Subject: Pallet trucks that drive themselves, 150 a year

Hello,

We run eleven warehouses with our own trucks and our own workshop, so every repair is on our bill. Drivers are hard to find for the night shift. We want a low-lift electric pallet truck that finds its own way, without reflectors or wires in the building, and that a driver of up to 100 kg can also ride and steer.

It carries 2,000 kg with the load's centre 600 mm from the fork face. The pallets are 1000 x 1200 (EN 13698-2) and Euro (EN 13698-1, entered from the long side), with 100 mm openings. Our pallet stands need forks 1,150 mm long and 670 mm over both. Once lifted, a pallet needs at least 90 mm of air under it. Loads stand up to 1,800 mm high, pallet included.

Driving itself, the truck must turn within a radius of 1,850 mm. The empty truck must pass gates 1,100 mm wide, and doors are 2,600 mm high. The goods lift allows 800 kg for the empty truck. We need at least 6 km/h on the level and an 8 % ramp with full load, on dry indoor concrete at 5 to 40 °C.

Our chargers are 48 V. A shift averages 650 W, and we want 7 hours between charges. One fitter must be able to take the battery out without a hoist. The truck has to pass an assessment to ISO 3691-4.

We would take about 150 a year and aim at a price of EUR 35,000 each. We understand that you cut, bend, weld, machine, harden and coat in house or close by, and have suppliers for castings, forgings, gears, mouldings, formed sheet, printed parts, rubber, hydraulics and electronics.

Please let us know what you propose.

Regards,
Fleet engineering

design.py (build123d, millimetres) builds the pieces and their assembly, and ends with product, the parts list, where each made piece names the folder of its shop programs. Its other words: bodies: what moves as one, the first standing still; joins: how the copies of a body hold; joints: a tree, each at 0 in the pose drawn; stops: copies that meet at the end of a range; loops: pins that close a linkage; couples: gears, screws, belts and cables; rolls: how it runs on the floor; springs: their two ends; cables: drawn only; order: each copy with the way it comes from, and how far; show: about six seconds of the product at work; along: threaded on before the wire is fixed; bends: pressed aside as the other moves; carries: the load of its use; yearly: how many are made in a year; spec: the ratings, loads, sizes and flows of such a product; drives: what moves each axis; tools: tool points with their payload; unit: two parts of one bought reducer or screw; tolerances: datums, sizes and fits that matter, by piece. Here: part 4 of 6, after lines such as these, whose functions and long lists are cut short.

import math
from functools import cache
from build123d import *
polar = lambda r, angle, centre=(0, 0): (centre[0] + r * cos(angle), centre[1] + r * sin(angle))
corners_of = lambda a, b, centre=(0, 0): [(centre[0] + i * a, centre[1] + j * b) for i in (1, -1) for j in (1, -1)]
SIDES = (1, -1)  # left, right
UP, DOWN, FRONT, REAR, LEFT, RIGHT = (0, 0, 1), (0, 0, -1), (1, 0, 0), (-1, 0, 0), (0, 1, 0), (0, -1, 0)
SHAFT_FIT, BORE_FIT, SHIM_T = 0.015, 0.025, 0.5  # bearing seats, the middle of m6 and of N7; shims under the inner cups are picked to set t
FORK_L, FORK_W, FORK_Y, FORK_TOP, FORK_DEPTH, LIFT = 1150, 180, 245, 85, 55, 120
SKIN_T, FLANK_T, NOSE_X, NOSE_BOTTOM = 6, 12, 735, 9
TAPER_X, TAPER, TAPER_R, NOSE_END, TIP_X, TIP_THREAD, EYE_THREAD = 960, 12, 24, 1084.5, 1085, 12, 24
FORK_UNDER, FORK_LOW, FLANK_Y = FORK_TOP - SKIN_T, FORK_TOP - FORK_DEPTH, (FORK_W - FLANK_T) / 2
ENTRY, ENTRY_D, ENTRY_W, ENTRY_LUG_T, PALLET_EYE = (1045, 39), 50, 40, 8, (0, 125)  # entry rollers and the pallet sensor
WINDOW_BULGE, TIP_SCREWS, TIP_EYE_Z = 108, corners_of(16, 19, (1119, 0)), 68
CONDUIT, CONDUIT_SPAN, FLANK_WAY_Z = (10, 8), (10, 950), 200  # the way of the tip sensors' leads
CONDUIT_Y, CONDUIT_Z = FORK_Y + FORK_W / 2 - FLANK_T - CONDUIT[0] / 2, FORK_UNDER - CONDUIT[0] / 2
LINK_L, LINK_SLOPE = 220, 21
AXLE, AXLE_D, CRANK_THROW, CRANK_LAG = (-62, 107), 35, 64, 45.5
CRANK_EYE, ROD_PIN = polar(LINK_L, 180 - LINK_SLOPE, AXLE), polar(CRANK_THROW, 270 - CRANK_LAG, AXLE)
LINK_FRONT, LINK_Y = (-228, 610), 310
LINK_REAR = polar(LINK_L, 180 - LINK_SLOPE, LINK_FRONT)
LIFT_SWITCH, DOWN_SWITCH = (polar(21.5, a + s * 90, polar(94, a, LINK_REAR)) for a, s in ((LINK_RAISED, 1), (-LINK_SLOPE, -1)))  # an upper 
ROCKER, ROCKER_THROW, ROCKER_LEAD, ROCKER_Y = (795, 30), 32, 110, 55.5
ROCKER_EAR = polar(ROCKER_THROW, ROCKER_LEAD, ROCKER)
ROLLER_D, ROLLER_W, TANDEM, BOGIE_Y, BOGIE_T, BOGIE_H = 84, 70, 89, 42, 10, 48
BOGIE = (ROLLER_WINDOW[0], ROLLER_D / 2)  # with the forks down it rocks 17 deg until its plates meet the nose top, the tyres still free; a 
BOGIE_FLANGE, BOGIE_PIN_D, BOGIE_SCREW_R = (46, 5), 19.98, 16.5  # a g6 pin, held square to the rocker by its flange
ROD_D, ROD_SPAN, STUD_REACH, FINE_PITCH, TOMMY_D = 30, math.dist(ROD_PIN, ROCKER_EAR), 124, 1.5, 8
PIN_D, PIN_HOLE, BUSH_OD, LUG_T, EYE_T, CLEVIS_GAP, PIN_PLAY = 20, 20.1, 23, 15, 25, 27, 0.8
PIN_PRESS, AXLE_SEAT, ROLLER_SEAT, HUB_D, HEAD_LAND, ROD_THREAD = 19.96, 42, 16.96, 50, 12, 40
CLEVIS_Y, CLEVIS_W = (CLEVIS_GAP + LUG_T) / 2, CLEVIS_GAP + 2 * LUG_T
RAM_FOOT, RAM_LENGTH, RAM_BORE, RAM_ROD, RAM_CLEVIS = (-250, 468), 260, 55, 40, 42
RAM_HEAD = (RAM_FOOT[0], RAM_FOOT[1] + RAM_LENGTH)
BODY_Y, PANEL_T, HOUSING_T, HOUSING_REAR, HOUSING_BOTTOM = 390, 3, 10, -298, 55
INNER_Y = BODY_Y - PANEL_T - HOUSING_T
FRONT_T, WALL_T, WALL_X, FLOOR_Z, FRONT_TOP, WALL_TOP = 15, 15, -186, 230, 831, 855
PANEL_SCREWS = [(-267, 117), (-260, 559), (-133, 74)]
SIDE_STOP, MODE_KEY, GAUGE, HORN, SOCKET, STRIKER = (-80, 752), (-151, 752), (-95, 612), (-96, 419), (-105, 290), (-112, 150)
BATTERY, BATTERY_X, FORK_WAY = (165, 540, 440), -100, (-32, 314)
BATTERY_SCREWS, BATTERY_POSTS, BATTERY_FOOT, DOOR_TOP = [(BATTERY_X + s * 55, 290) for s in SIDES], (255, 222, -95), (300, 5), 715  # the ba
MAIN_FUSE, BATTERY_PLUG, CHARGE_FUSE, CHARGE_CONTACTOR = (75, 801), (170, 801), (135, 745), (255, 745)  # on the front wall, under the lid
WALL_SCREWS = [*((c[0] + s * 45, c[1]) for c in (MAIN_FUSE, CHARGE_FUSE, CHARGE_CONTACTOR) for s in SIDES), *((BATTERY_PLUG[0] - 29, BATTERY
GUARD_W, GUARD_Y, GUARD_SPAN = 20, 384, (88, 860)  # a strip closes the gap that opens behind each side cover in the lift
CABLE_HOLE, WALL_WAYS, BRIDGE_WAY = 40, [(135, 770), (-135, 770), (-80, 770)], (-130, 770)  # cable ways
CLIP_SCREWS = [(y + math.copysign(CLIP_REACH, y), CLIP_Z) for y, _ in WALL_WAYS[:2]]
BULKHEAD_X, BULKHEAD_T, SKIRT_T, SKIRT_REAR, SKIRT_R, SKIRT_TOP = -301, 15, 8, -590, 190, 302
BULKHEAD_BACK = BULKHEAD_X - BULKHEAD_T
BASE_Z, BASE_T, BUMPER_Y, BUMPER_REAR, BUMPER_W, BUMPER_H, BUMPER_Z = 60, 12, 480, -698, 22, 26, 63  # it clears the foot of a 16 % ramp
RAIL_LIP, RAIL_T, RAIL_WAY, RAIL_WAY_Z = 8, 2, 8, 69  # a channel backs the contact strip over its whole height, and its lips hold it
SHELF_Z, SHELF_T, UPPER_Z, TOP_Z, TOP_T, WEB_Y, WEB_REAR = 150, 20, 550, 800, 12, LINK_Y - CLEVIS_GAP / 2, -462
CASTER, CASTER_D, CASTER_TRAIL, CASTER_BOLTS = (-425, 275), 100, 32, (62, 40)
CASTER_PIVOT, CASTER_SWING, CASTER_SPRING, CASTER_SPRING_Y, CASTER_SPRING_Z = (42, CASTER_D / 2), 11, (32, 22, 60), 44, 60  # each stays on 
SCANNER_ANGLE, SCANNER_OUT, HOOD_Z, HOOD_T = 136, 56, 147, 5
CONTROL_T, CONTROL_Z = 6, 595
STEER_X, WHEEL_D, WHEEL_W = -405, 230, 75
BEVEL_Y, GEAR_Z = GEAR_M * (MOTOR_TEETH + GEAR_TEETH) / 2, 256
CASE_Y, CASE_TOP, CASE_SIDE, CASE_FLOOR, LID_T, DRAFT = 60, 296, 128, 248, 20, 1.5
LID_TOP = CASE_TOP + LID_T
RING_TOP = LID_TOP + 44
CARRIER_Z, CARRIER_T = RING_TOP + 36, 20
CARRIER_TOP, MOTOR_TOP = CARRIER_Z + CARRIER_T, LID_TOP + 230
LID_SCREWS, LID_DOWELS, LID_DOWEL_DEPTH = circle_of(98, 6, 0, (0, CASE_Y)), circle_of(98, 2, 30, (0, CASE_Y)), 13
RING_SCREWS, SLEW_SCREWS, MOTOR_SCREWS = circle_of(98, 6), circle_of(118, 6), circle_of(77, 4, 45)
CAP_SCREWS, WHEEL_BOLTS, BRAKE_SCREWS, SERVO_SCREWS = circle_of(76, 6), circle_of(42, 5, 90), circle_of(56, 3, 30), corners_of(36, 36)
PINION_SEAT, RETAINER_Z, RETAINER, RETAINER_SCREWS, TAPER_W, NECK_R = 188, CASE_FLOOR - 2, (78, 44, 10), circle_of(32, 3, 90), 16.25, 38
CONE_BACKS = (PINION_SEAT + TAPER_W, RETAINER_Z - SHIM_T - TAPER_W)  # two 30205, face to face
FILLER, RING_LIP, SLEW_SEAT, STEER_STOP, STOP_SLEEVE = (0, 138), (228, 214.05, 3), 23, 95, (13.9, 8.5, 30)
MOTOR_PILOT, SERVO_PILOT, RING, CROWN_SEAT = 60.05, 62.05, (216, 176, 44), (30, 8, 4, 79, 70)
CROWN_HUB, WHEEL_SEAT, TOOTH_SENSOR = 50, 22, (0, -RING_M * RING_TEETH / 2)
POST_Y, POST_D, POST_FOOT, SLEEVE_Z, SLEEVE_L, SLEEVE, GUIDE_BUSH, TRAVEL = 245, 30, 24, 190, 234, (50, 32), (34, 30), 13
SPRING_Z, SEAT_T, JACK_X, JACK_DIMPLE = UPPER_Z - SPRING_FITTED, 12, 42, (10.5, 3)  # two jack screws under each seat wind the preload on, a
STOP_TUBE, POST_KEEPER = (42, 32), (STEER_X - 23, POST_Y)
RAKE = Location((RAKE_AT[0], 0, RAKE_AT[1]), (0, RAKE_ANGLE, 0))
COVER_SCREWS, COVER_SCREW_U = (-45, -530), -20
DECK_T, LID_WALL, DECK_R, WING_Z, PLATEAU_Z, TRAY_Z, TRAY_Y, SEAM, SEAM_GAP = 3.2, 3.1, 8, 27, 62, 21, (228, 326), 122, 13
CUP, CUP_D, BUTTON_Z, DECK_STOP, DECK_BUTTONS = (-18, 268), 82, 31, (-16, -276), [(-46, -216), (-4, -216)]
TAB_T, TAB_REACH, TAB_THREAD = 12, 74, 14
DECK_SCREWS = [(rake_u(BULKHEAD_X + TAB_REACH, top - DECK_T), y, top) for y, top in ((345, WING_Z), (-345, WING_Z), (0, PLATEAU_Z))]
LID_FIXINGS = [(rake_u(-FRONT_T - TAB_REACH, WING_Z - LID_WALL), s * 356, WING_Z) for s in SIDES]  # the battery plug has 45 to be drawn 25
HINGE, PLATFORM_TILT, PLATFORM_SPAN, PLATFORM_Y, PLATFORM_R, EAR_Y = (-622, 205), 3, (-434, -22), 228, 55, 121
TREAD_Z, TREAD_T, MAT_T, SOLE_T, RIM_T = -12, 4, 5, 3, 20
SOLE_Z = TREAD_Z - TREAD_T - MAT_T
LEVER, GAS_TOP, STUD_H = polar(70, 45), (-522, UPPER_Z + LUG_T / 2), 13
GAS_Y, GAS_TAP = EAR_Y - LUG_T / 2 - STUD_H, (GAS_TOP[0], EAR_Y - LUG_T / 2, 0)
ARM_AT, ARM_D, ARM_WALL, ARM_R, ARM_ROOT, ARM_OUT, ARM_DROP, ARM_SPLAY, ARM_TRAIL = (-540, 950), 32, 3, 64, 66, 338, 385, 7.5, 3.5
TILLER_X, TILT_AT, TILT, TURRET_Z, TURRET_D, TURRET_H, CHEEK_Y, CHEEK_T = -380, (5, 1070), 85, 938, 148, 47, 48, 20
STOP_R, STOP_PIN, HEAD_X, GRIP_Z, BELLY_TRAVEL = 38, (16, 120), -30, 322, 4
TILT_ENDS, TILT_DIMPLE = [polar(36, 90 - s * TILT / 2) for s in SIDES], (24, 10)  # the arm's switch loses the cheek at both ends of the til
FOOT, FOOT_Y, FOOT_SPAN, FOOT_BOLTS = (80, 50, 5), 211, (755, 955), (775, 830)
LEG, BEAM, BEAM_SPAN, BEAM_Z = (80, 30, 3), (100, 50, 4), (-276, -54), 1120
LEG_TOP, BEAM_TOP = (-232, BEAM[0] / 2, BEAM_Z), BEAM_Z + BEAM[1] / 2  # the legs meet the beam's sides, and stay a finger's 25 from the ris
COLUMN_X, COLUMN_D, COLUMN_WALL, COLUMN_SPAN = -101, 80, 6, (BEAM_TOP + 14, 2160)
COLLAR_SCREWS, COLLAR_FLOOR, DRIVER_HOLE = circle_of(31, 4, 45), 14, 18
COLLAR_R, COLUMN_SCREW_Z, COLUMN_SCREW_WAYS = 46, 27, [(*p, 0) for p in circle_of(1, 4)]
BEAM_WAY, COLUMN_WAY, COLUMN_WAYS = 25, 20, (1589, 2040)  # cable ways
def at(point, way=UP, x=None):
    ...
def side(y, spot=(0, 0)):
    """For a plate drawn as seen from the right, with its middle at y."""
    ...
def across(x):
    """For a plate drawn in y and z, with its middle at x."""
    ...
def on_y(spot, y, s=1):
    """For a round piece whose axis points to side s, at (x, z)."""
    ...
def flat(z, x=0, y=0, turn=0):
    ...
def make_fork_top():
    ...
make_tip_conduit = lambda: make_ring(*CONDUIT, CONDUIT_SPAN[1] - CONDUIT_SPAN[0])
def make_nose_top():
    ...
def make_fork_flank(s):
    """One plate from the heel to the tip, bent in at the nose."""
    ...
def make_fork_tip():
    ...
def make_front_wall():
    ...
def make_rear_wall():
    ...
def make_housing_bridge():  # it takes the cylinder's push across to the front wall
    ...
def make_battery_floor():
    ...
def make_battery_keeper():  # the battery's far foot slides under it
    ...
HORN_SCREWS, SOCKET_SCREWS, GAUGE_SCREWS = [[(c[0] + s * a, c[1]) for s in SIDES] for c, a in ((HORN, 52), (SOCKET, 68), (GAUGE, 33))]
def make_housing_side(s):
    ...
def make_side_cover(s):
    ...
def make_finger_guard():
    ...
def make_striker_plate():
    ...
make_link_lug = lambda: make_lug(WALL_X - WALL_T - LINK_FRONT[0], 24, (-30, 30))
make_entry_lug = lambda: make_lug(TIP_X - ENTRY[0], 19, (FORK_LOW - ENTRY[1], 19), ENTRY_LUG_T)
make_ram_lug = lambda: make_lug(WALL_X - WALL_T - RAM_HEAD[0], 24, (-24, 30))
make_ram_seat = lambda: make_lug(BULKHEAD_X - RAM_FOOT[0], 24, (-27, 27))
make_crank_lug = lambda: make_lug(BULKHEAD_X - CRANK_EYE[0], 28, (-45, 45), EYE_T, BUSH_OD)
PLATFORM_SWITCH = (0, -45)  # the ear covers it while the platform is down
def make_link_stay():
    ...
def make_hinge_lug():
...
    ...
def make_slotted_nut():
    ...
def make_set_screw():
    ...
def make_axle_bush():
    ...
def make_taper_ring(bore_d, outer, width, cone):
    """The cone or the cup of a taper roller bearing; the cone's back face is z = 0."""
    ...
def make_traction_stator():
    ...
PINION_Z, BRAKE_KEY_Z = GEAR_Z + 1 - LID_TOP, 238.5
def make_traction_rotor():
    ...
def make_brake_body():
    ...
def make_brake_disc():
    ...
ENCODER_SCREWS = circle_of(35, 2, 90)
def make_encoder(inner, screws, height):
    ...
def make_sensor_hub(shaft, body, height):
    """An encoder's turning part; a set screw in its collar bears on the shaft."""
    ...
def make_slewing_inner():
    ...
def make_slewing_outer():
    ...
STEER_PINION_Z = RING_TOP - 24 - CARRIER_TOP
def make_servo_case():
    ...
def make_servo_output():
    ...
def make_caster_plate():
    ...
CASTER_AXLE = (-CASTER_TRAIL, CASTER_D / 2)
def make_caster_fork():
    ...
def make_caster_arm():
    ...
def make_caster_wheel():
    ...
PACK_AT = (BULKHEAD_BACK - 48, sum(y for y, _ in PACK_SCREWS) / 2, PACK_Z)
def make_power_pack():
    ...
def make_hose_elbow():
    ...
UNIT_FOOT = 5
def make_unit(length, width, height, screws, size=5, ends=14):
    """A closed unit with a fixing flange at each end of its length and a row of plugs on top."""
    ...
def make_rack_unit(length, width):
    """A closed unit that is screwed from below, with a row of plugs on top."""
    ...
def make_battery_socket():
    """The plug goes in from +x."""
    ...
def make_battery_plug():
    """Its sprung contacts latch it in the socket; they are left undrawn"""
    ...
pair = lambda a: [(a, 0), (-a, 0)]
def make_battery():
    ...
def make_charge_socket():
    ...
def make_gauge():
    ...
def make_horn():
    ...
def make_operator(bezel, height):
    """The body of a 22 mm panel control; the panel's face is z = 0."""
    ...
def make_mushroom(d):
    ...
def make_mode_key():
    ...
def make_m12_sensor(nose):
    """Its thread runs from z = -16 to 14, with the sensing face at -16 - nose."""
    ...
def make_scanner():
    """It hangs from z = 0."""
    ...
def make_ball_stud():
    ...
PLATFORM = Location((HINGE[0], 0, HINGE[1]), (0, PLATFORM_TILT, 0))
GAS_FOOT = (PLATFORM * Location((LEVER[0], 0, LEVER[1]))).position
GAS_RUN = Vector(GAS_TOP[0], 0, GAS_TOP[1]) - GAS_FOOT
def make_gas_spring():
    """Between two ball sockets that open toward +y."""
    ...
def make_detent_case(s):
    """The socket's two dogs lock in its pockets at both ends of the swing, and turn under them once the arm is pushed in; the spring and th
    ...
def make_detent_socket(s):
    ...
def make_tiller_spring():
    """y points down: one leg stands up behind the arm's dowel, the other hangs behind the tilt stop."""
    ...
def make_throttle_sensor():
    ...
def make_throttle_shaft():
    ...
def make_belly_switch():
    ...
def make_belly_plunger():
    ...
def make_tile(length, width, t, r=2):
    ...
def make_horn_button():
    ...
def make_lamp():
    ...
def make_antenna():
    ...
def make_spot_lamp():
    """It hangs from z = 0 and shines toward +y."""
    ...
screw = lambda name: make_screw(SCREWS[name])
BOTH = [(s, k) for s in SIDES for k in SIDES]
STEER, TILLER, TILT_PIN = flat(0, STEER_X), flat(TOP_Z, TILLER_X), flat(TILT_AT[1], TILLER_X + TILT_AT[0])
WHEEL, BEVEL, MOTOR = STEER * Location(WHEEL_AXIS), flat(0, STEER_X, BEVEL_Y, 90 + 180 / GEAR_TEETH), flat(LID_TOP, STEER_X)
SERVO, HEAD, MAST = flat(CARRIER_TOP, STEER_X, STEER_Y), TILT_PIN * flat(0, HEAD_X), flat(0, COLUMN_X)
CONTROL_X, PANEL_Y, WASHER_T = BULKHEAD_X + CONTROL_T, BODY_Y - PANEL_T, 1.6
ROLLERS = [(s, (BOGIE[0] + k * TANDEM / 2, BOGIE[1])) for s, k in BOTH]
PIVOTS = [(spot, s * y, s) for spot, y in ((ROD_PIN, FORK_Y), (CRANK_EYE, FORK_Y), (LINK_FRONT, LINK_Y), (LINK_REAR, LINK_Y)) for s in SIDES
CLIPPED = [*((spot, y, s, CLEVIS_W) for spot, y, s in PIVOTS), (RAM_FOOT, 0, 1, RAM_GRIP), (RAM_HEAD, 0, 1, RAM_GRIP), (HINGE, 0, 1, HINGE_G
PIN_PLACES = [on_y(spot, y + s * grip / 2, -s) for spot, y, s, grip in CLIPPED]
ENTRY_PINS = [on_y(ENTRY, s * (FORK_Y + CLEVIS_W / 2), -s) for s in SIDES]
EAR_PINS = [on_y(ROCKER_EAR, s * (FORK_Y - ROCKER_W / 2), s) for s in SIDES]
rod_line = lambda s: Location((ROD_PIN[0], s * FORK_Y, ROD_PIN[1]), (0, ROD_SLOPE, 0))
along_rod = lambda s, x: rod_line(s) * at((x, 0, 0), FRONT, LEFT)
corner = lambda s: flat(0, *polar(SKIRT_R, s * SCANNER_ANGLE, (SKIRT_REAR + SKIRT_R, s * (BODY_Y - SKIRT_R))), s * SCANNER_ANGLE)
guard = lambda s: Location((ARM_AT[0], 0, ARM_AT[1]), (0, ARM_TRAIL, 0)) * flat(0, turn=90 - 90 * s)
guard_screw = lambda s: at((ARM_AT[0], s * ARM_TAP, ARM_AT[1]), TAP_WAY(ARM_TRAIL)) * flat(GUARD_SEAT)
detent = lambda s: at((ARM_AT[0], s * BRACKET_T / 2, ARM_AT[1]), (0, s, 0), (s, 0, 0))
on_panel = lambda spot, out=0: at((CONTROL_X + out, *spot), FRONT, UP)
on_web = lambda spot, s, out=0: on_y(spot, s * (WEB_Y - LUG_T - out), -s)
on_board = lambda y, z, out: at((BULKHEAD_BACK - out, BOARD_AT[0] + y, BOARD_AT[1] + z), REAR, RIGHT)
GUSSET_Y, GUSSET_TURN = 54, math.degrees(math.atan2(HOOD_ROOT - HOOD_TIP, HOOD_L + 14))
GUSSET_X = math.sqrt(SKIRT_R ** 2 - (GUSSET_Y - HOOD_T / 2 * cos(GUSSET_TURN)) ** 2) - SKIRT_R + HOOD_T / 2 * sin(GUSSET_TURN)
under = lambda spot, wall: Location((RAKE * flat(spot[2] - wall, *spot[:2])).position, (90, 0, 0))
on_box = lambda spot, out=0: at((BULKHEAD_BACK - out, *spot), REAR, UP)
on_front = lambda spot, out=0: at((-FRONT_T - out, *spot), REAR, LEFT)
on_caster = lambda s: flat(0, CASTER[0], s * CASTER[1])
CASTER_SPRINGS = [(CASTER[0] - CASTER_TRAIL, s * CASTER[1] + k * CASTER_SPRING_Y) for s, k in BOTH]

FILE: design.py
ENCODER_Z, ENCODER_H, ENCODER_HUB, STAY_Y = MOTOR_TOP + 50, 25, (15, 24, 34), LINK_Y + CLEVIS_GAP / 2
on_wall = lambda spot, out=0: at((WALL_X - WALL_T - out, *spot), REAR, (0, math.copysign(1, spot[0]), 0))
SIDE_CONTROLS = [(SIDE_STOP, 1), (SIDE_STOP, -1), (MODE_KEY, 1)]
GAS_PLACES = [at(GAS_FOOT + Vector(0, s * GAS_Y), GAS_RUN, Vector(0, s, 0).cross(GAS_RUN)) for s in SIDES]

if __name__ == "__main__":
    fork_top, entry_lug, nose_top, fork_tip, link_lug, ram_lug = make_fork_top(), make_entry_lug(), make_nose_top(), make_fork_tip(), make_link_lug(), make_ram_lug()
    left_flank, right_flank, deck_bracket, lid_bracket, axle_bush = make_fork_flank(1), make_fork_flank(-1), make_deck_bracket(), make_lid_bracket(), make_axle_bush()
    crank_plate, crank_hub, upper_link, push_rod, rod_eye, rod_head, rod_stud = make_crank_plate(), make_crank_hub(), make_upper_link(), make_push_rod(), make_rod_eye(), make_rod_head(), make_rod_stud()
    rocker_arm, rocker_hub, rocker_pin, ear_pin, bogie_pin, bogie_plate = make_rocker_arm(), make_rocker_hub(), make_rocker_pin(), make_ear_pin(), make_bogie_pin(), make_bogie_plate()

    roller_axle, load_roller, pivot_pin, ram_pin, circlip = make_roller_axle(), make_load_roller(), make_pivot_pin(), make_ram_pin(), make_circlip(19, 4, 2.6, 1.2)
    bush, short_bush, guide_bush, rod_nut, cross_pin = make_ring(BUSH_OD, PIN_HOLE, EYE_T), make_ring(BUSH_OD, PIN_HOLE, LUG_T), make_ring(GUIDE_BUSH[0], POST_D + 0.08, GUIDE_BUSH[1]), make_nut(20, 30, 10), make_dowel(10, 50)
    inner_6204, outer_6204, cone_30205, cup_30205 = make_ring(28.6, 20, 14), make_ring(47, 29.2, 14), make_taper_ring(25, 52, TAPER_W, True), make_taper_ring(25, 52, TAPER_W, False)
    inner_6008, outer_6008, stop_dowel, case_dowel = make_ring(49, 40, 15), make_ring(68, 49.6, 15), make_dowel(8, 30), make_dowel(8, 20)
    shelf, web, spring_shelf, link_stay, ram_seat, crank_lug, hinge_lug = make_caster_shelf(), make_web(), make_spring_shelf(), make_link_stay(), make_ram_seat(), make_crank_lug(), make_hinge_lug()
    cover_lug, hood, gusset, scanner, caster_plate, caster_fork, caster_wheel = make_cover_lug(), make_scanner_hood(), make_hood_gusset(), make_scanner(), make_caster_plate(), make_caster_fork(), make_caster_wheel()
    carrier_sleeve, guide_post, drive_spring, droop_stop, bump_stop = make_carrier_sleeve(), make_guide_post(), make_drive_spring(), make_droop_stop(), make_bump_stop()
    platform_ear, ball_stud, gas_spring, guard_tube, pad_shell, pad_cushion = make_platform_ear(), make_ball_stud(), make_gas_spring(), make_guard_tube(), make_pad_shell(), make_pad_cushion()
    cheek, throttle, mast_foot, beam_cap, lamp, antenna, spot_lamp = make_tiller_cheek(), make_throttle(), make_mast_foot(), make_beam_cap(), make_lamp(), make_antenna(), make_spot_lamp()
    panel_nut, lamp_nut, side_stop, side_mushroom, button = make_nut(22, 27, 6), make_nut(12, 18, 6), make_operator(46, 12), make_mushroom(42), make_operator(27, 8)
    tip_sensor, proximity, board_spacer, antenna_nut, screen_shelf = make_m12_sensor(36), make_m12_sensor(1), make_ring(6, 3.2, 8), make_nut(8, 13, 4), make_screen_shelf()
    sensor_nut, cover_washer, rear_washer, washer, head_sleeve = make_nut(12, 17, 4), make_ring(18, 6.4, WASHER_T), make_ring(15, 5.3, 1), make_ring(12, 6.4, WASHER_T), make_ring(8, 6.2, 4)
    skirt_grommet, column_grommet, frame_grommet, shelf_grommet = make_grommet(SKIRT_WAY, SKIRT_T), make_grommet(COLUMN_WAY, COLUMN_WALL), make_grommet(CABLE_HOLE, WALL_T), make_grommet(SHELF_HOLE, SHELF_T)
    shim, plug_washer, roller_spacer, rod_gusset, conduit = make_ring(51.9, 42, SHIM_T), make_ring(14, 10.2, 1), make_ring(28, 20.1, 3), make_rod_gusset(), make_tip_conduit()
    cable_clip, lock_nut, flank_grommet = make_cable_clip(), make_lock_nut(), make_grommet(SKIRT_WAY, FLANK_T)
    eye_stud, slotted_nut, entry_roller, finger_guard, battery_keeper, fascia_lug = make_eye_stud(), make_slotted_nut(), make_entry_roller(), make_finger_guard(), make_battery_keeper(), make_fascia_lug()
    caster_arm, caster_spring, spring_seat, jack_nut, post_washer = make_caster_arm(), make_ring(*CASTER_SPRING), make_spring_seat(), make_nut(10, 16, 8.4), make_ring(24, 8.4, 2)
    head_cover, bogie_bush = make_head_cover(), make_ring(BUSH_OD, PIN_HOLE, BOGIE_T)
    long_sensor, set_screw, fuse = make_m12_sensor(38), make_set_screw(), make_unit(104, 34, 36, pair(45))
    assembly = Compound(children=[
        # drive frame
        across(BULKHEAD_X - BULKHEAD_T / 2) * make_bulkhead(),  # Bulkhead-1
        across(BULKHEAD_BACK - BULKHEAD_T / 2) * flat(0, 0, RAM_FOOT[1] + 7) * make_seat_doubler(),  # Seat doubler-1
        Location() * make_skirt(),  # Skirt-1
        flat(BASE_Z - BASE_T / 2) * make_base_plate(),  # Base plate-1
        Location() * make_bumper_rail(),  # Bumper rail-1
        flat(BUMPER_Z) * make_bumper_strip(),  # Bumper strip-1
        RAIL_WAY_AT * at((0, 0, 0), REAR) * make_grommet(RAIL_WAY, RAIL_T),  # Rail grommet-1
        *[Location((0, 0, SHELF_Z + SHELF_T / 2), (90 - 90 * s, 0, 0)) * shelf for s in SIDES],  # Caster shelf
        *[side(s * (WEB_Y - LUG_T / 2)) * web for s in SIDES],  # Web
        *[Location((0, 0, UPPER_Z + LUG_T / 2), (90 - 90 * s, 0, 0)) * spring_shelf for s in SIDES],  # Spring shelf
        *[side(s * (LINK_Y + CLEVIS_Y), LINK_REAR) * link_stay for s in SIDES],  # Link stay
        flat(TOP_Z - TOP_T / 2) * make_top_plate(),  # Top plate-1
        across(WEB_REAR - PANEL_T / 2) * make_fascia(),  # Fascia-1
        *[across(WEB_REAR + TAB_T / 2) * flat(0, *p) * fascia_lug for p in FASCIA_SCREWS],  # Fascia lug
        *[at((WEB_REAR - PANEL_T, *p), REAR) * screw("Fascia screw") for p in FASCIA_SCREWS],  # Fascia screw
        *[side(s * GUARD_Y) * finger_guard for s in SIDES],  # Finger guard
        side(0, ARM_AT) * make_arm_bracket(),  # Arm bracket-1
        *[side(s * (RAM_CLEVIS + LUG_T) / 2, RAM_FOOT) * ram_seat for s in SIDES],  # Cylinder seat
        *[side(s * FORK_Y, CRANK_EYE) * crank_lug for s in SIDES],  # Crank lug
        *[side(s * (EAR_Y + LUG_T + PIN_PLAY), HINGE) * hinge_lug for s in SIDES],  # Hinge lug
        *[under(p, DECK_T) * deck_bracket for p in DECK_SCREWS],  # Deck bracket
        *[RAKE * Location((0, 0, w), (90 - 90 * s, 0, 0)) * cover_lug for s in SIDES for w in COVER_SCREWS],  # Cover lug
        *[corner(s) * flat(HOOD_Z) * hood for s in SIDES],  # Scanner hood
        *[corner(s) * flat(0, GUSSET_X, k * GUSSET_Y, -k * GUSSET_TURN) * side(0) * gusset for s, k in BOTH],  # Hood gusset
        *[corner(s) * at((0, 0, SCANNER_WAY_Z), FRONT) * skirt_grommet for s in SIDES],  # Skirt grommet
        at((SKIRT_REAR, *SWITCH_WAY), REAR) * skirt_grommet,  # Skirt grommet-3
        *[at((BULKHEAD_BACK, *p), REAR) * frame_grommet for p in (*CABLE_HOLES, HOSE_HOLE, FUSE_WAY)],  # Frame grommet
        *[flat(TOP_Z, *p) * frame_grommet for p in TOP_HOLES],  # Frame grommet
        *[flat(SHELF_Z + SHELF_T, SHELF_WAY[0], s * SHELF_WAY[1]) * shelf_grommet for s in SIDES],  # Shelf grommet
        *[corner(s) * flat(HOOD_Z, SCANNER_OUT) * scanner for s in SIDES],  # Safety scanner
        *[corner(s) * flat(HOOD_Z + HOOD_T, *p) * screw("Scanner screw") for s in SIDES for p in SCANNER_SCREWS],  # Scanner screw
        *[on_caster(s) * caster_plate for s in SIDES],  # Caster plate
        *[on_caster(s) * caster_fork for s in SIDES],  # Caster fork
        *[on_caster(s) * caster_arm for s in SIDES],  # Caster arm
        *[flat(CASTER_SPRING_Z, *p) * caster_spring for p in CASTER_SPRINGS],  # Caster spring
        *[on_y((CASTER[0] + CASTER_AXLE[0], CASTER_AXLE[1]), s * CASTER[1]) * caster_wheel for s in SIDES],  # Caster wheel
        *[at((x, s * y, SHELF_Z - 8), DOWN) * screw("Caster bolt") for s in SIDES for x, y in CASTER_HOLES],  # Caster bolt
        # controls and hydraulics
        across(BULKHEAD_X + CONTROL_T / 2) * make_control_panel(),  # Control panel-1
        *[on_panel(p) * screw("Panel screw") for p in CONTROL_SCREWS],  # Panel screw
        on_panel(TRACTION_UNIT) * make_unit(150, 184, 58, corners_of(68, 85)),  # Traction controller-1
        on_panel(STEERING_UNIT) * make_unit(150, 90, 50, pair(68)),  # Steering controller-1
        on_panel(CONTACTOR_AT) * make_unit(104, 50, 56, pair(45)),  # Main contactor-1
        on_panel(CONTROL_FUSE) * make_unit(78, 24, 24, pair(CONTROL_FUSE_PITCH)),  # Control fuse-1
        *[on_panel(p, UNIT_FOOT) * screw("Control fuse screw") for p in CONTROL_FUSE_SCREWS],  # Control fuse screw
        on_box(FUSE_BOX) * make_unit(104, 60, 36, pair(45)),  # Fuse box-1
        flat(TOP_Z, *COMPUTER_AT) * make_rack_unit(122, 120),  # Computer-1
        flat(TOP_Z, *SAFETY_AT) * make_rack_unit(122, 110),  # Safety controller-1
        on_web(WEB_UNIT, 1) * make_unit(118, 70, 40, pair(52)),  # Converter-1
        on_web(WEB_UNIT, -1) * make_unit(118, 70, 32, pair(52)),  # Network switch-1
        *[on_panel(p, UNIT_FOOT) * screw("Unit screw") for p in UNIT_SCREWS],  # Unit screw
        *[on_web(p, s, UNIT_FOOT) * screw("Unit screw") for s in SIDES for p in WEB_SCREWS],  # Unit screw
        *[on_box(p, UNIT_FOOT) * screw("Unit screw") for p in FUSE_BOX_SCREWS],  # Unit screw
        *[at((*p, TOP_Z - TOP_T), DOWN) * screw("Computer screw") for p in TOP_SCREWS],  # Computer screw
        on_board(0, 0, 8) * make_interface_board(),  # Interface board-1
        *[on_board(*p, 0) * board_spacer for p in BOARD_HOLES],  # Board spacer
        *[on_board(*p, 8 + BOARD[2]) * screw("Board screw") for p in BOARD_HOLES],  # Board screw
        Location(PACK_AT) * make_power_pack(),  # Power pack-1
        *[at((BULKHEAD_X, *p), FRONT) * screw("Pack screw") for p in PACK_SCREWS],  # Pack screw
        on_y(LIFT_SWITCH, WEB_Y - 17.5, -1) * proximity,  # Proximity switch-1
        on_y((HINGE[0] + PLATFORM_SWITCH[0], HINGE[1] + PLATFORM_SWITCH[1]), -EAR_Y - LUG_T / 2 - 18, -1) * proximity,  # Proximity switch-2
        on_y(DOWN_SWITCH, STAY_Y + 17.5) * proximity,  # Proximity switch-3
        on_y(LIFT_SWITCH, WEB_Y - LUG_T, -1) * sensor_nut,  # Sensor nut-1
        on_y((HINGE[0] + PLATFORM_SWITCH[0], HINGE[1] + PLATFORM_SWITCH[1]), -HINGE_GRIP / 2, -1) * sensor_nut,  # Sensor nut-2
        on_y(DOWN_SWITCH, STAY_Y + LUG_T) * sensor_nut,  # Sensor nut-3
        flat(RAM_FOOT[1], RAM_FOOT[0]) * make_barrel(),  # Cylinder barrel-1
        flat(RAM_FOOT[1], RAM_FOOT[0]) * make_piston_rod(),  # Piston rod-1
        flat(RAM_FOOT[1], RAM_FOOT[0]) * make_gland(),  # Cylinder gland-1
        flat(RAM_FOOT[1] + SEAL_Z + 0.25, RAM_FOOT[0]) * make_ring(RAM_BORE + 0.8, 44.2, 5.5),  # Piston seal-1
        flat(RAM_FOOT[1] + GUIDE_Z + 0.1, RAM_FOOT[0]) * make_guide_ring(),  # Guide ring-1
        flat(RAM_FOOT[1] + BARREL_TOP + 1, RAM_FOOT[0]) * make_ring(48, RAM_ROD, 5),  # Rod wiper-1
        at((RAM_FOOT[0], -PORT_FACE, RAM_FOOT[1] + PORT_Z), RIGHT, REAR) * make_hose_elbow(),  # Hose elbow-1
        # suspension and steering
        STEER * flat(CARRIER_Z) * make_carrier_plate(),  # Carrier plate-1
        *[flat(SLEEVE_Z, STEER_X, s * POST_Y) * carrier_sleeve for s in SIDES],  # Carrier sleeve
        *[flat(SLEEVE_Z + z, STEER_X, s * POST_Y) * guide_bush for z in (1, SLEEVE_L - GUIDE_BUSH[1] - 1) for s in SIDES],  # Guide bush
        *[flat(0, STEER_X, s * POST_Y) * guide_post for s in SIDES],  # Guide post
        *[flat(UPPER_Z + LUG_T, POST_KEEPER[0], s * POST_KEEPER[1]) * post_washer for s in SIDES],  # Post washer
        *[flat(UPPER_Z + LUG_T + 2, POST_KEEPER[0], s * POST_KEEPER[1]) * screw("Post screw") for s in SIDES],  # Post screw
        *[STEER * at((*p, SPRING_Z - SEAT_T + JACK_DIMPLE[1] - 70), DOWN) * screw("Jack screw") for p in JACKS],  # Jack screw
        *[STEER * at((*p, CARRIER_Z), DOWN) * jack_nut for p in JACKS],  # Jack nut
        *[flat(SPRING_Z - SEAT_T, STEER_X, s * POST_Y) * spring_seat for s in SIDES],  # Spring seat
        *[flat(SPRING_Z, STEER_X, s * POST_Y) * drive_spring for s in SIDES],  # Drive spring
        *[flat(SHELF_Z + SHELF_T, STEER_X, s * POST_Y) * droop_stop for s in SIDES],  # Droop stop
        *[flat(SPRING_Z, STEER_X, s * POST_Y) * bump_stop for s in SIDES],  # Bump stop
        STEER * flat(CARRIER_TOP, *TOOTH_SENSOR) * long_sensor,  # Tooth sensor-1
        STEER * flat(CARRIER_TOP, *TOOTH_SENSOR) * sensor_nut,  # Sensor nut-4
        SERVO * make_servo_case(),  # Steering servo-1
        SERVO * flat(0, turn=-90) * make_servo_output(),  # Steering servo output-1
        SERVO * flat(STEER_PINION_Z, turn=-90) * make_steering_pinion(),  # Steering pinion-1
        SERVO * flat(STEER_PINION_Z + 13, 0, -7.5, -90) * make_key(6, 6, 20),  # Steering key-1
        SERVO * flat(STEER_PINION_Z - 1.2) * make_circlip(21, 4.2, 2.8, 1.2),  # Steering circlip-1
        *[SERVO * flat(10, *p) * screw("Servo screw") for p in SERVO_SCREWS],  # Servo screw
        STEER * flat(RING_TOP) * make_slewing_outer(),  # Slewing ring outer-1
        STEER * flat(RING_TOP) * make_slewing_inner(),  # Slewing ring inner-1
        *[STEER * flat(CARRIER_TOP, *p) * screw("Slewing screw") for p in SLEW_SCREWS],  # Slewing screw
        STEER * flat(LID_TOP) * make_ring_gear(),  # Ring gear-1
        *[STEER * flat(RING_TOP + SLEW_SEAT, *p) * screw("Ring screw") for p in RING_SCREWS[1:]],  # Ring screw
        STEER * flat(RING_TOP + SLEW_SEAT, *RING_SCREWS[0]) * make_steering_stop(),  # Steering stop-1
        STEER * flat(RING_TOP + SLEW_SEAT + STOP_SLEEVE[2], *RING_SCREWS[0]) * screw("Steering stop screw"),  # Steering stop screw-1
        # drive unit; its joint faces take liquid gasket, and thread lock seals the screws in its lid
        STEER * make_gear_case(),  # Gear case-1
        STEER * flat(CASE_TOP) * make_case_lid(),  # Case lid-1
        *[STEER * flat(LID_TOP, *p) * screw("Case screw") for p in LID_SCREWS],  # Case screw
        *[STEER * flat(CASE_TOP - 9, *p) * case_dowel for p in LID_DOWELS],  # Case dowel
        WHEEL * make_case_cap(),  # Case cap-1
        *[WHEEL * flat(CASE_SIDE + 10, *p) * screw("Cap screw") for p in CAP_SCREWS],  # Cap screw
        WHEEL * flat(CASE_SIDE + 11, *OIL_PLUG) * screw("Oil plug"),  # Oil plug-1
        STEER * flat(LID_TOP + 1, *FILLER) * make_screw("ISO4017 M10x12"),  # Breather plug-1
        *[place * plug_washer for place in (WHEEL * flat(CASE_SIDE + 10, *OIL_PLUG), STEER * flat(LID_TOP, *FILLER))],  # Plug washer
        WHEEL * make_wheel_shaft(),  # Wheel shaft-1
        WHEEL * make_drive_wheel(),  # Drive wheel-1
        *[WHEEL * at((*p, WHEEL_WEB), DOWN) * screw("Wheel bolt") for p in WHEEL_BOLTS],  # Wheel bolt
        WHEEL * flat(13) * make_ring(52, 38, 7),  # Shaft seal-1
        WHEEL * at((0, 0, 39.25), DOWN) * make_taper_ring(30, 62, 17.25, True),  # Wheel bearing cone-1
        WHEEL * at((0, 0, 39.25), DOWN) * make_taper_ring(30, 62, 17.25, False),  # Wheel bearing cup-1
        WHEEL * flat(118) * cone_30205,  # Cap bearing cone-1
        WHEEL * flat(118) * cup_30205,  # Cap bearing cup-1
        *[place * shim for place in (WHEEL * flat(118 + TAPER_W), BEVEL * flat(RETAINER_Z - SHIM_T), BEVEL * flat(PINION_SEAT - SHIM_T))],  # Bearing shim
        WHEEL * flat(WHEEL_SEAT - SHIM_T) * make_ring(61.9, 50, SHIM_T),  # Crown shim-1
        WHEEL * make_crown_wheel(),  # Crown wheel-1
        WHEEL * flat(CROWN_SEAT[3], 11) * make_key(8, 7, CROWN_SEAT[4]),  # Crown key-1
        WHEEL * flat(133) * make_ring(30, 10.5, 2.5),  # Shaft washer-1
        WHEEL * flat(135.5) * screw("Shaft screw"),  # Shaft screw-1
        BEVEL * make_bevel_pinion(),  # Bevel pinion-1
        *[BEVEL * at((0, 0, z), way) * cone_30205 for z, way in zip(CONE_BACKS, (DOWN, UP))],  # Pinion bearing cone
        *[BEVEL * at((0, 0, z), way) * cup_30205 for z, way in zip(CONE_BACKS, (DOWN, UP))],  # Pinion bearing cup
        STEER * flat(RETAINER_Z, 0, BEVEL_Y) * make_pinion_retainer(),  # Pinion retainer-1
        *[STEER * flat(RETAINER_Z + RETAINER[2], x, BEVEL_Y + y) * screw("Retainer screw") for x, y in RETAINER_SCREWS],  # Retainer screw
        BEVEL * flat(CONE_BACKS[0]) * make_bearing_spacer(),  # Bearing spacer-1
        BEVEL * flat(CONE_BACKS[1] + 15) * make_gear_spacer(),  # Gear spacer-1
        BEVEL * flat(GEAR_Z + 2) * make_first_wheel(),  # First wheel-1
        BEVEL * flat(GEAR_Z + 15, 8.5) * make_key(8, 7, 22),  # First wheel key-1
        BEVEL * flat(GEAR_Z + 28) * make_circlip(23.9, 4.4, 3, 1.2),  # First wheel circlip-1
        MOTOR * make_traction_stator(),  # Traction motor stator-1
        MOTOR * flat(0, turn=90) * make_traction_rotor(),  # Traction motor rotor-1
        MOTOR * flat(PINION_Z, turn=90) * make_motor_pinion(),  # Motor pinion-1
        MOTOR * flat(PINION_Z + 14, 0, 5, 90) * make_key(5, 5, 20),  # Motor key-1
        MOTOR * flat(PINION_Z - 1) * make_circlip(15.2, 3.7, 2.2, 1),  # Motor circlip-1
        *[MOTOR * flat(12, *p) * screw("Motor screw") for p in MOTOR_SCREWS],  # Motor screw
        STEER * flat(MOTOR_TOP) * make_brake_body(),  # Brake-1
        STEER * flat(MOTOR_TOP + 1, turn=90) * make_brake_disc(),  # Brake disc-1
        MOTOR * flat(BRAKE_KEY_Z, 0, 4.5, 90) * make_key(5, 5, 14),  # Brake key-1
        *[STEER * flat(MOTOR_TOP + 50, *p) * screw("Brake screw") for p in BRAKE_SCREWS],  # Brake screw
        STEER * flat(ENCODER_Z) * make_encoder(ENCODER_HUB[1], ENCODER_SCREWS, ENCODER_H),  # Traction encoder-1
        STEER * flat(ENCODER_Z + 2) * make_sensor_hub(*ENCODER_HUB),  # Traction encoder hub-1
        STEER * at((-ENCODER_HUB[0] / 2 - 6, 0, ENCODER_Z + ENCODER_HUB[2] - 3), REAR) * set_screw,  # Hub set screw-1
        *[STEER * flat(ENCODER_Z + 4, *p) * screw("Encoder screw") for p in ENCODER_SCREWS],  # Encoder screw
        # load frame
        across(-FRONT_T / 2) * make_front_wall(),  # Front wall-1
        across(WALL_X - WALL_T / 2) * make_rear_wall(),  # Rear wall-1
        flat(FLOOR_Z + WALL_T / 2) * make_battery_floor(),  # Battery floor-1
        side(0) * make_housing_bridge(),  # Housing bridge-1
        *[at((WALL_X, *p), FRONT) * frame_grommet for p in WALL_WAYS],  # Frame grommet
        on_y(BRIDGE_WAY, WALL_T / 2) * frame_grommet,  # Frame grommet-15
        flat(FLOOR_Z + WALL_T, FORK_WAY[0], -FORK_WAY[1]) * make_grommet(COLUMN_WAY, WALL_T),  # Floor grommet-1
        *[on_y((FORK_WAY[0], FLANK_WAY_Z), s * (FORK_Y - FORK_W / 2), -s) * flank_grommet for s in SIDES],  # Flank grommet
        *[on_wall(p) * cable_clip for p in CLIP_SCREWS],  # Cable clip
        *[on_wall(p, 3) * screw("Clip screw") for p in CLIP_SCREWS],  # Clip screw
        *[at((CONDUIT_SPAN[0], s * CONDUIT_Y, CONDUIT_Z), FRONT) * conduit for s in SIDES],  # Tip conduit
        side(INNER_Y + HOUSING_T / 2) * make_housing_side(1),  # Left housing side-1
        side(-INNER_Y - HOUSING_T / 2) * make_housing_side(-1),  # Right housing side-1
        *[flat(FORK_TOP - SKIN_T / 2, 0, s * FORK_Y) * fork_top for s in SIDES],  # Fork top
        *[flat(0, 0, s * FORK_Y) * left_flank for s in SIDES],  # Left fork flank
        *[flat(0, 0, s * FORK_Y) * right_flank for s in SIDES],  # Right fork flank
        *[flat(FORK_TOP - SKIN_T / 2, 0, s * FORK_Y) * nose_top for s in SIDES],  # Nose top
        *[flat(0, 0, s * FORK_Y) * fork_tip for s in SIDES],  # Fork tip
        *[flat(FORK_TOP, x, y + s * FORK_Y) * screw("Tip screw") for s in SIDES for x, y in TIP_SCREWS],  # Tip screw
        *[at((TIP_X, s * FORK_Y, TIP_EYE_Z), REAR) * tip_sensor for s in SIDES],  # Tip sensor
        *[at((TIP_X, s * FORK_Y, TIP_EYE_Z), REAR) * sensor_nut for s in SIDES],  # Tip sensor nut
        *[side(s * FORK_Y + k * (CLEVIS_W - ENTRY_LUG_T) / 2, ENTRY) * entry_lug for s, k in BOTH],  # Entry lug
        *[side(s * FORK_Y, ENTRY) * entry_roller for s in SIDES],  # Entry roller
        on_front(PALLET_EYE, 3) * proximity,  # Pallet sensor-1
        on_front(PALLET_EYE) * sensor_nut,  # Sensor nut-5
        *[side(s * LINK_Y + k * CLEVIS_Y, LINK_FRONT) * link_lug for s, k in BOTH],  # Link lug
        *[side(s * (RAM_CLEVIS + LUG_T) / 2, RAM_HEAD) * ram_lug for s in SIDES],  # Cylinder lug
        *[on_y(AXLE, s * FORK_Y + k * (FLANK_Y - FLANK_T / 2), -k) * axle_bush for s, k in BOTH],  # Axle bush
        flat(FLOOR_Z + WALL_T, BATTERY_X) * make_battery(),  # Battery-1

        *[flat(FLOOR_Z + WALL_T + BATTERY_FOOT[1], *p) * screw("Battery screw") for p in BATTERY_SCREWS],  # Battery screw
        *[across(BATTERY_X + s * 40) * flat(0, -BATTERY_FOOT[0], FLOOR_Z + WALL_T) * battery_keeper for s in SIDES],  # Battery keeper
        on_front(BATTERY_PLUG) * make_battery_socket(),  # Battery socket-1
        on_front(BATTERY_PLUG) * make_battery_plug(),  # Battery plug-1
        on_front(MAIN_FUSE) * fuse,  # Main fuse-1
        on_front(CHARGE_FUSE) * fuse,  # Charge fuse-1
        on_front(CHARGE_CONTACTOR) * make_unit(104, 50, 56, pair(45)),  # Charge contactor-1
        *[on_front(p, UNIT_FOOT) * screw("Unit screw") for p in WALL_SCREWS],  # Unit screw
        side(PANEL_Y + PANEL_T / 2) * make_side_cover(1),  # Left side cover-1
        side(-PANEL_Y - PANEL_T / 2) * make_side_cover(-1),  # Right side cover-1
        *[on_y(p, s * BODY_Y, s) * screw("Side cover screw") for s in SIDES for p in PANEL_SCREWS],  # Side cover screw
        *[on_y(SIDE_STOP, s * BODY_Y, s) * side_stop for s in SIDES],  # Side stop button
        *[on_y(SIDE_STOP, s * BODY_Y, s) * side_mushroom for s in SIDES],  # Side stop button head
        on_y(MODE_KEY, BODY_Y) * make_mode_key(),  # Mode key switch-1
        *[on_y(p, s * PANEL_Y, -s) * panel_nut for p, s in SIDE_CONTROLS],  # Panel nut
        on_y(SOCKET, BODY_Y) * make_charge_socket(),  # Charge socket-1
        *[on_y(p, BODY_Y + 8) * screw("Socket screw") for p in SOCKET_SCREWS],  # Socket screw
        *[on_y(p, PANEL_Y, -1) * lock_nut for p in SOCKET_SCREWS],  # Socket nut
        on_y(STRIKER, BODY_Y + SKIN_T / 2) * make_striker_plate(),  # Striker plate-1
        on_y(STRIKER, BODY_Y + SKIN_T) * screw("Striker screw"),  # Striker screw-1
        on_y(GAUGE, -BODY_Y, -1) * make_gauge(),  # Battery gauge-1
        *[on_y(p, -BODY_Y - 3, -1) * screw("Gauge screw") for p in GAUGE_SCREWS],  # Gauge screw
        on_y(HORN, -INNER_Y) * make_horn(),  # Horn-1
        *[on_y(p, 4 - INNER_Y) * screw("Horn screw") for p in HORN_SCREWS],  # Horn screw
        *[under(p, LID_WALL) * lid_bracket for p in LID_FIXINGS],  # Lid bracket
        RAKE * make_battery_lid(),  # Battery lid-1
        *[RAKE * Location(p) * cover_washer for p in LID_FIXINGS],  # Lid washer
        *[RAKE * Location(p) * flat(WASHER_T) * screw("Lid screw") for p in LID_FIXINGS],  # Lid screw
        # lift linkage
        side(0, AXLE) * make_cross_axle(),  # Cross axle-1
        *[side(s * FORK_Y + k * CLEVIS_Y) * crank_plate for s, k in BOTH],  # Crank plate
        *[on_y(AXLE, s * FORK_Y, s) * crank_hub for s in SIDES],  # Crank hub
        *[at((AXLE[0] - HUB_D / 2, s * (FORK_Y + CROSS_PIN_Y), AXLE[1]), FRONT) * cross_pin for s in SIDES],  # Cross pin
        *[side(s * LINK_Y, polar(LINK_L / 2, -LINK_SLOPE, LINK_REAR)) * flat(0, turn=-LINK_SLOPE) * upper_link for s in SIDES],  # Upper link
        *[rod_line(s) * side(0) * rod_eye for s in SIDES],  # Rod eye
        *[along_rod(s, EYE_L) * eye_stud for s in SIDES],  # Eye stud
        *[along_rod(s, ROD_FROM - 6) * slotted_nut for s in SIDES],  # Slotted nut
        *[along_rod(s, ROD_FROM) * push_rod for s in SIDES],  # Push rod
        *[along_rod(s, ROD_SPAN - STUD_REACH) * rod_nut for s in SIDES],  # Rod lock nut
        *[rod_line(s) * at((ROD_SPAN - HEAD_FLAT, 0, 0), REAR) * rod_stud for s in SIDES],  # Rod stud
        *[rod_line(s) * side(0, (ROD_SPAN, 0)) * rod_head for s in SIDES],  # Rod head
        *[rod_line(s) * Location((ROD_SPAN, 0, 0), (90 - 90 * k, 0, 0)) * rod_gusset for s, k in BOTH],  # Rod gusset
        *[side(s * FORK_Y + k * ROCKER_Y) * rocker_arm for s, k in BOTH],  # Rocker arm
        *[side(s * FORK_Y, ROCKER) * flat(0, turn=HUB_TURN) * rocker_hub for s in SIDES],  # Rocker hub
        *[on_y(ROCKER, s * (FORK_Y - ROCKER_PIN_L / 2), s) * rocker_pin for s in SIDES],  # Rocker pin
        *[on_y(ROCKER, s * FORK_Y + k * FORK_W / 2, k) * screw("Keeper screw") for s, k in BOTH],  # Keeper screw
        *[place * ear_pin for place in EAR_PINS],  # Ear pin
        *[on_y(BOGIE, s * FORK_Y + k * ROCKER_W / 2, -k) * bogie_pin for s, k in BOTH],  # Bogie pin
        *[on_y(p, s * FORK_Y + k * (ROCKER_W / 2 + BOGIE_FLANGE[1]), k) * screw("Bogie screw") for s, k in BOTH for p in BOGIE_SCREWS],  # Bogie screw
        *[side(s * FORK_Y + k * BOGIE_Y, BOGIE) * bogie_plate for s, k in BOTH],  # Bogie plate
        *[on_y(BOGIE, s * FORK_Y + k * BOGIE_Y - BOGIE_T / 2) * bogie_bush for s, k in BOTH],  # Bogie bush
        *[side(s * FORK_Y, p) * roller_axle for s, p in ROLLERS],  # Roller axle
        *[side(s * FORK_Y, p) * load_roller for s, p in ROLLERS],  # Load roller
        *[on_y(p, s * FORK_Y + k * (ROLLER_W / 2 - 15), k) * inner_6204 for s, p in ROLLERS for k in SIDES],  # Roller bearing inner
        *[on_y(p, s * FORK_Y + k * (ROLLER_W / 2 - 15), k) * outer_6204 for s, p in ROLLERS for k in SIDES],  # Roller bearing outer
        *[on_y(p, s * FORK_Y + k * (ROLLER_W / 2 - 1), k) * roller_spacer for s, p in ROLLERS for k in SIDES],  # Roller spacer
        *[on_y(p, y - EYE_T / 2) * bush for p, y, s in PIVOTS],  # Pivot bush
        *[on_y(p, s * FORK_Y + k * (length - 1) / 2, -k) * short_bush for p, length in ((ROCKER, ROCKER_HUB_L), (ROCKER_EAR, HEAD_L)) for s, k in BOTH],  # Rocker bush
        *[TILT_PIN * on_y((0, 0), s * (CHEEK_Y - 1.5), -s) * bush for s in SIDES],  # Pivot bush
        *[place * pivot_pin for place in PIN_PLACES[:8] + ENTRY_PINS],  # Pivot pin
        *[place * ram_pin for place in PIN_PLACES[8:10]],  # Cylinder pin
        PIN_PLACES[10] * make_hinge_rod(),  # Hinge rod-1
        PIN_PLACES[11] * make_tilt_pin(),  # Tilt pin-1
        *[place * flat(pin[3] + PIN_PLAY + 0.05) * circlip for place, pin in zip(PIN_PLACES, CLIPPED)],  # Circlip
        PIN_PLACES[10] * flat(-PIN_PLAY - 1.25) * circlip,  # Circlip-13
        *[place * flat(CLEVIS_W + PIN_PLAY + 0.05) * circlip for place in ENTRY_PINS],  # Circlip
        *[place * flat(z) * circlip for place in EAR_PINS for z in (-EAR_PLAY - 1.25, ROCKER_W + EAR_PLAY + 0.05)],  # Circlip
        # platform and guard arms
        PLATFORM * flat(TREAD_Z) * make_tread(),  # Tread-1
        PLATFORM * flat(TREAD_Z - TREAD_T) * make_presence_mat(),  # Presence mat-1
        PLATFORM * flat(SOLE_Z) * make_platform_sole(),  # Platform sole-1
        PLATFORM * flat(SOLE_Z - SOLE_T) * make_platform_rim(),  # Platform rim-1
        *[PLATFORM * side(s * EAR_Y) * platform_ear for s in SIDES],  # Platform ear
        *[on_y(HINGE, s * EAR_Y - LUG_T / 2) * short_bush for s in SIDES],  # Platform bush
        *[on_y(p, s * (GAS_Y + STUD_H), -s) * ball_stud for p in ((GAS_FOOT.X, GAS_FOOT.Z), GAS_TOP) for s in SIDES],  # Ball stud
        *[place * gas_spring for place in GAS_PLACES],  # Gas spring
        detent(1) * make_detent_case(1),  # Left detent hinge-1
        detent(-1) * make_detent_case(-1),  # Right detent hinge-1
        detent(1) * make_detent_socket(1),  # Left detent socket-1
        detent(-1) * make_detent_socket(-1),  # Right detent socket-1
        *[detent(s) * flat(ARM_FLANGE, x, -z) * screw("Detent screw") for s in SIDES for x, z in ARM_SCREWS],  # Detent screw
        flat(ARM_AT[1], ARM_AT[0]) * make_bolster(),  # Bolster-1
        *[guard(s) * guard_tube for s in SIDES],  # Guard tube
        *[guard_screw(s) * screw("Guard screw") for s in SIDES],  # Guard screw
        *[guard(s) * PAD_FRAME * pad_shell for s in SIDES],  # Pad shell
        *[guard(s) * PAD_FRAME * pad_cushion for s in SIDES],  # Pad cushion
        # deck and rear cover
        RAKE * make_deck(),  # Deck-1
        *[RAKE * Location(p) * cover_washer for p in DECK_SCREWS],  # Deck washer
        *[RAKE * Location(p) * flat(WASHER_T) * screw("Deck screw") for p in DECK_SCREWS],  # Deck screw
        RAKE * flat(TRAY_Z, *CUP) * make_cup(),  # Cup-1
        RAKE * flat(BUTTON_Z, *DECK_STOP) * make_operator(62, 12),  # Deck stop button-1
        RAKE * flat(BUTTON_Z, *DECK_STOP) * make_mushroom(58),  # Deck stop button head-1
        *[RAKE * flat(BUTTON_Z, *p) * button for p in DECK_BUTTONS],  # Deck button
        *[RAKE * at((*p, BUTTON_Z - DECK_T), DOWN) * panel_nut for p in (DECK_STOP, *DECK_BUTTONS)],  # Panel nut
        RAKE * make_rear_cover(),  # Rear cover-1
        *[RAKE * cover_seat(s, w) * rear_washer for s in SIDES for w in COVER_SCREWS],  # Rear cover washer
        *[RAKE * cover_seat(s, w) * flat(1) * screw("Rear cover screw") for s in SIDES for w in COVER_SCREWS],  # Rear cover screw
        # tiller
        TILLER * make_tiller_housing(),  # Tiller housing-1
        *[TILLER * at((*p, -TOP_T), DOWN) * screw("Tiller housing screw") for p in TILLER_SCREWS],  # Tiller housing screw
        *[TILLER * flat(z) * inner_6008 for z in (6, HOUSING_H - 15)],  # Tiller bearing inner
        *[TILLER * flat(z) * outer_6008 for z in (6, HOUSING_H - 15)],  # Tiller bearing outer
        TILLER * flat(21) * make_post_spacer(),  # Post spacer-1
        TILLER * make_tiller_post(),  # Tiller post-1
        TILLER * flat(HOUSING_H) * make_ring(90, 72, 2.4),  # Friction ring-1
        TILLER * flat(4.2) * make_circlip(37.5, 6, 4.4, 1.75),  # Post circlip-1
        *[TILLER * flat(HOUSING_H - DOWEL_DEPTH, *p) * stop_dowel for p in SWIVEL_STOPS],  # Stop dowel
        TILLER * at((POST_STOP[0] - DOWEL_DEPTH, *POST_STOP[1:]), FRONT) * stop_dowel,  # Stop dowel-3
        TILLER * at((0, 0, -TOP_T), DOWN, FRONT) * make_encoder(44, ANGLE_SCREWS, 18),  # Tiller angle sensor-1
        TILLER * at((0, 0, -TOP_T - 2), DOWN, FRONT) * make_sensor_hub(35, 44, 27),  # Tiller angle sensor hub-1
        TILLER * at((-23.5, 0, -TOP_T - 24), REAR) * set_screw,  # Hub set screw-2
        *[TILLER * at((*p, -TOP_T - 4), DOWN) * screw("Angle sensor screw") for p in ANGLE_SCREWS],  # Angle sensor screw
        flat(TURRET_Z, TILLER_X) * make_turret(),  # Turret-1
        *[flat(TURRET_Z + TURRET_SEAT, TILLER_X + x, y) * screw("Turret screw") for x, y in TURRET_SCREWS],  # Turret screw
        *[TILT_PIN * flat(0, turn=90 - 90 * s) * side(CHEEK_Y + CHEEK_T / 2) * cheek for s in SIDES],  # Tiller cheek
        TILT_PIN * on_y((0, -STOP_R), -STOP_PIN[1] / 2) * make_dowel(*STOP_PIN),  # Tilt stop-1
        TILT_PIN * side(0) * make_tiller_arm(),  # Tiller arm-1
        TILT_PIN * on_y((0, 0), 0.5 - CHEEK_Y) * make_tiller_hub(),  # Tiller hub-1
        TILT_PIN * on_y(ARM_PIN, -LUG_T / 2) * stop_dowel,  # Stop dowel-4
        TILT_PIN * on_y(TILT_ENDS[0], LUG_T / 2) * long_sensor,  # Tilt switch-1
        TILT_PIN * on_y(TILT_ENDS[0], LUG_T / 2) * sensor_nut,  # Sensor nut-6
        TILT_PIN * at((0, 10, 0), LEFT, FRONT) * make_tiller_spring(),  # Tiller spring-1
        TILT_PIN * make_tiller_shroud(),  # Tiller shroud-1
        TILT_PIN * at((-56, 0, SHROUD_SCREW_Z), REAR) * screw("Shroud screw"),  # Shroud screw-1
        HEAD * make_head_half(1),  # Tiller head front-1
        HEAD * make_head_half(-1),  # Tiller head rear-1
        *[HEAD * at((TONGUE_SEAT, 0, z), FRONT) * washer for z in HEAD_FIXINGS],  # Tiller head washer
        *[HEAD * at((TONGUE_SEAT + WASHER_T, 0, z), FRONT) * screw("Tiller head screw") for z in HEAD_FIXINGS],  # Tiller head screw
        *[HEAD * at((SHELL_T, *p), FRONT) * screw("Shell screw") for p in HEAD_JOINTS],  # Shell screw
        HEAD * on_y((0, GRIP_Z), 0) * make_throttle_sensor(),  # Throttle sensor-1
        HEAD * on_y((0, GRIP_Z), 0) * make_throttle_shaft(),  # Throttle shaft-1
        *[HEAD * on_y((0, GRIP_Z), s * THROTTLE_Y[0], s) * flat(0, turn=-s * THROTTLE_SET) * throttle for s in SIDES],  # Throttle
        HEAD * flat(GRIP_Z) * make_belly_switch(),  # Belly switch-1
        HEAD * flat(GRIP_Z) * make_belly_plunger(),  # Belly switch plunger-1
        HEAD * flat(GRIP_Z) * make_belly_button(),  # Belly button-1
        HEAD * at((BELLY_SCREW[0], 0, GRIP_Z + BELLY_SCREW[1]), FRONT) * screw("Belly screw"),  # Belly screw-1
        HEAD * at((-POD[-1], 0, ROCKER_KEY_Z), REAR, LEFT) * make_tile(47, 29, 4),  # Lift key-1
        HEAD * at((-POD[-1], 0, DISPLAY_Z), REAR, LEFT) * make_tile(35, 19, 2),  # Tiller display-1
        HEAD * at((-POD[-1], 0, KEY_Z), REAR, LEFT) * make_horn_button(),  # Horn button-1
        # mast
        *[flat(0, LEG_FOOT[0], s * FOOT_Y) * mast_foot for s in SIDES],  # Mast foot
        Location(leg_plane(1)) * make_mast_leg(1),  # Mast leg-1
        Location(leg_plane(-1)) * make_mast_leg(-1),  # Right mast leg-1
        flat(BEAM_Z) * make_mast_beam(),  # Mast beam-1
        *[at((x, 0, BEAM_Z), FRONT, LEFT) * beam_cap for x in (BEAM_SPAN[0] + PANEL_T / 2, BEAM_SPAN[1] - PANEL_T / 2)],  # Beam cap
        *[at((BULKHEAD_X + FOOT[2], s * FOOT_Y, z), FRONT) * screw("Mast bolt") for s in SIDES for z in FOOT_BOLTS],  # Mast bolt
        MAST * flat(BEAM_TOP) * make_column_collar(),  # Column collar-1
        *[MAST * at((*p, BEAM_TOP - BEAM[2]), DOWN) * screw("Collar screw") for p in COLLAR_SCREWS],  # Collar screw
        MAST * flat(BEAM_TOP) * make_grommet(BEAM_WAY, BEAM[2]),  # Beam grommet-1
        MAST * make_column(),  # Column-1
        *[MAST * at((COLLAR_R * x, COLLAR_R * y, BEAM_TOP + COLUMN_SCREW_Z), (x, y, 0)) * screw("Column screw") for x, y, _ in COLUMN_SCREW_WAYS],  # Column screw
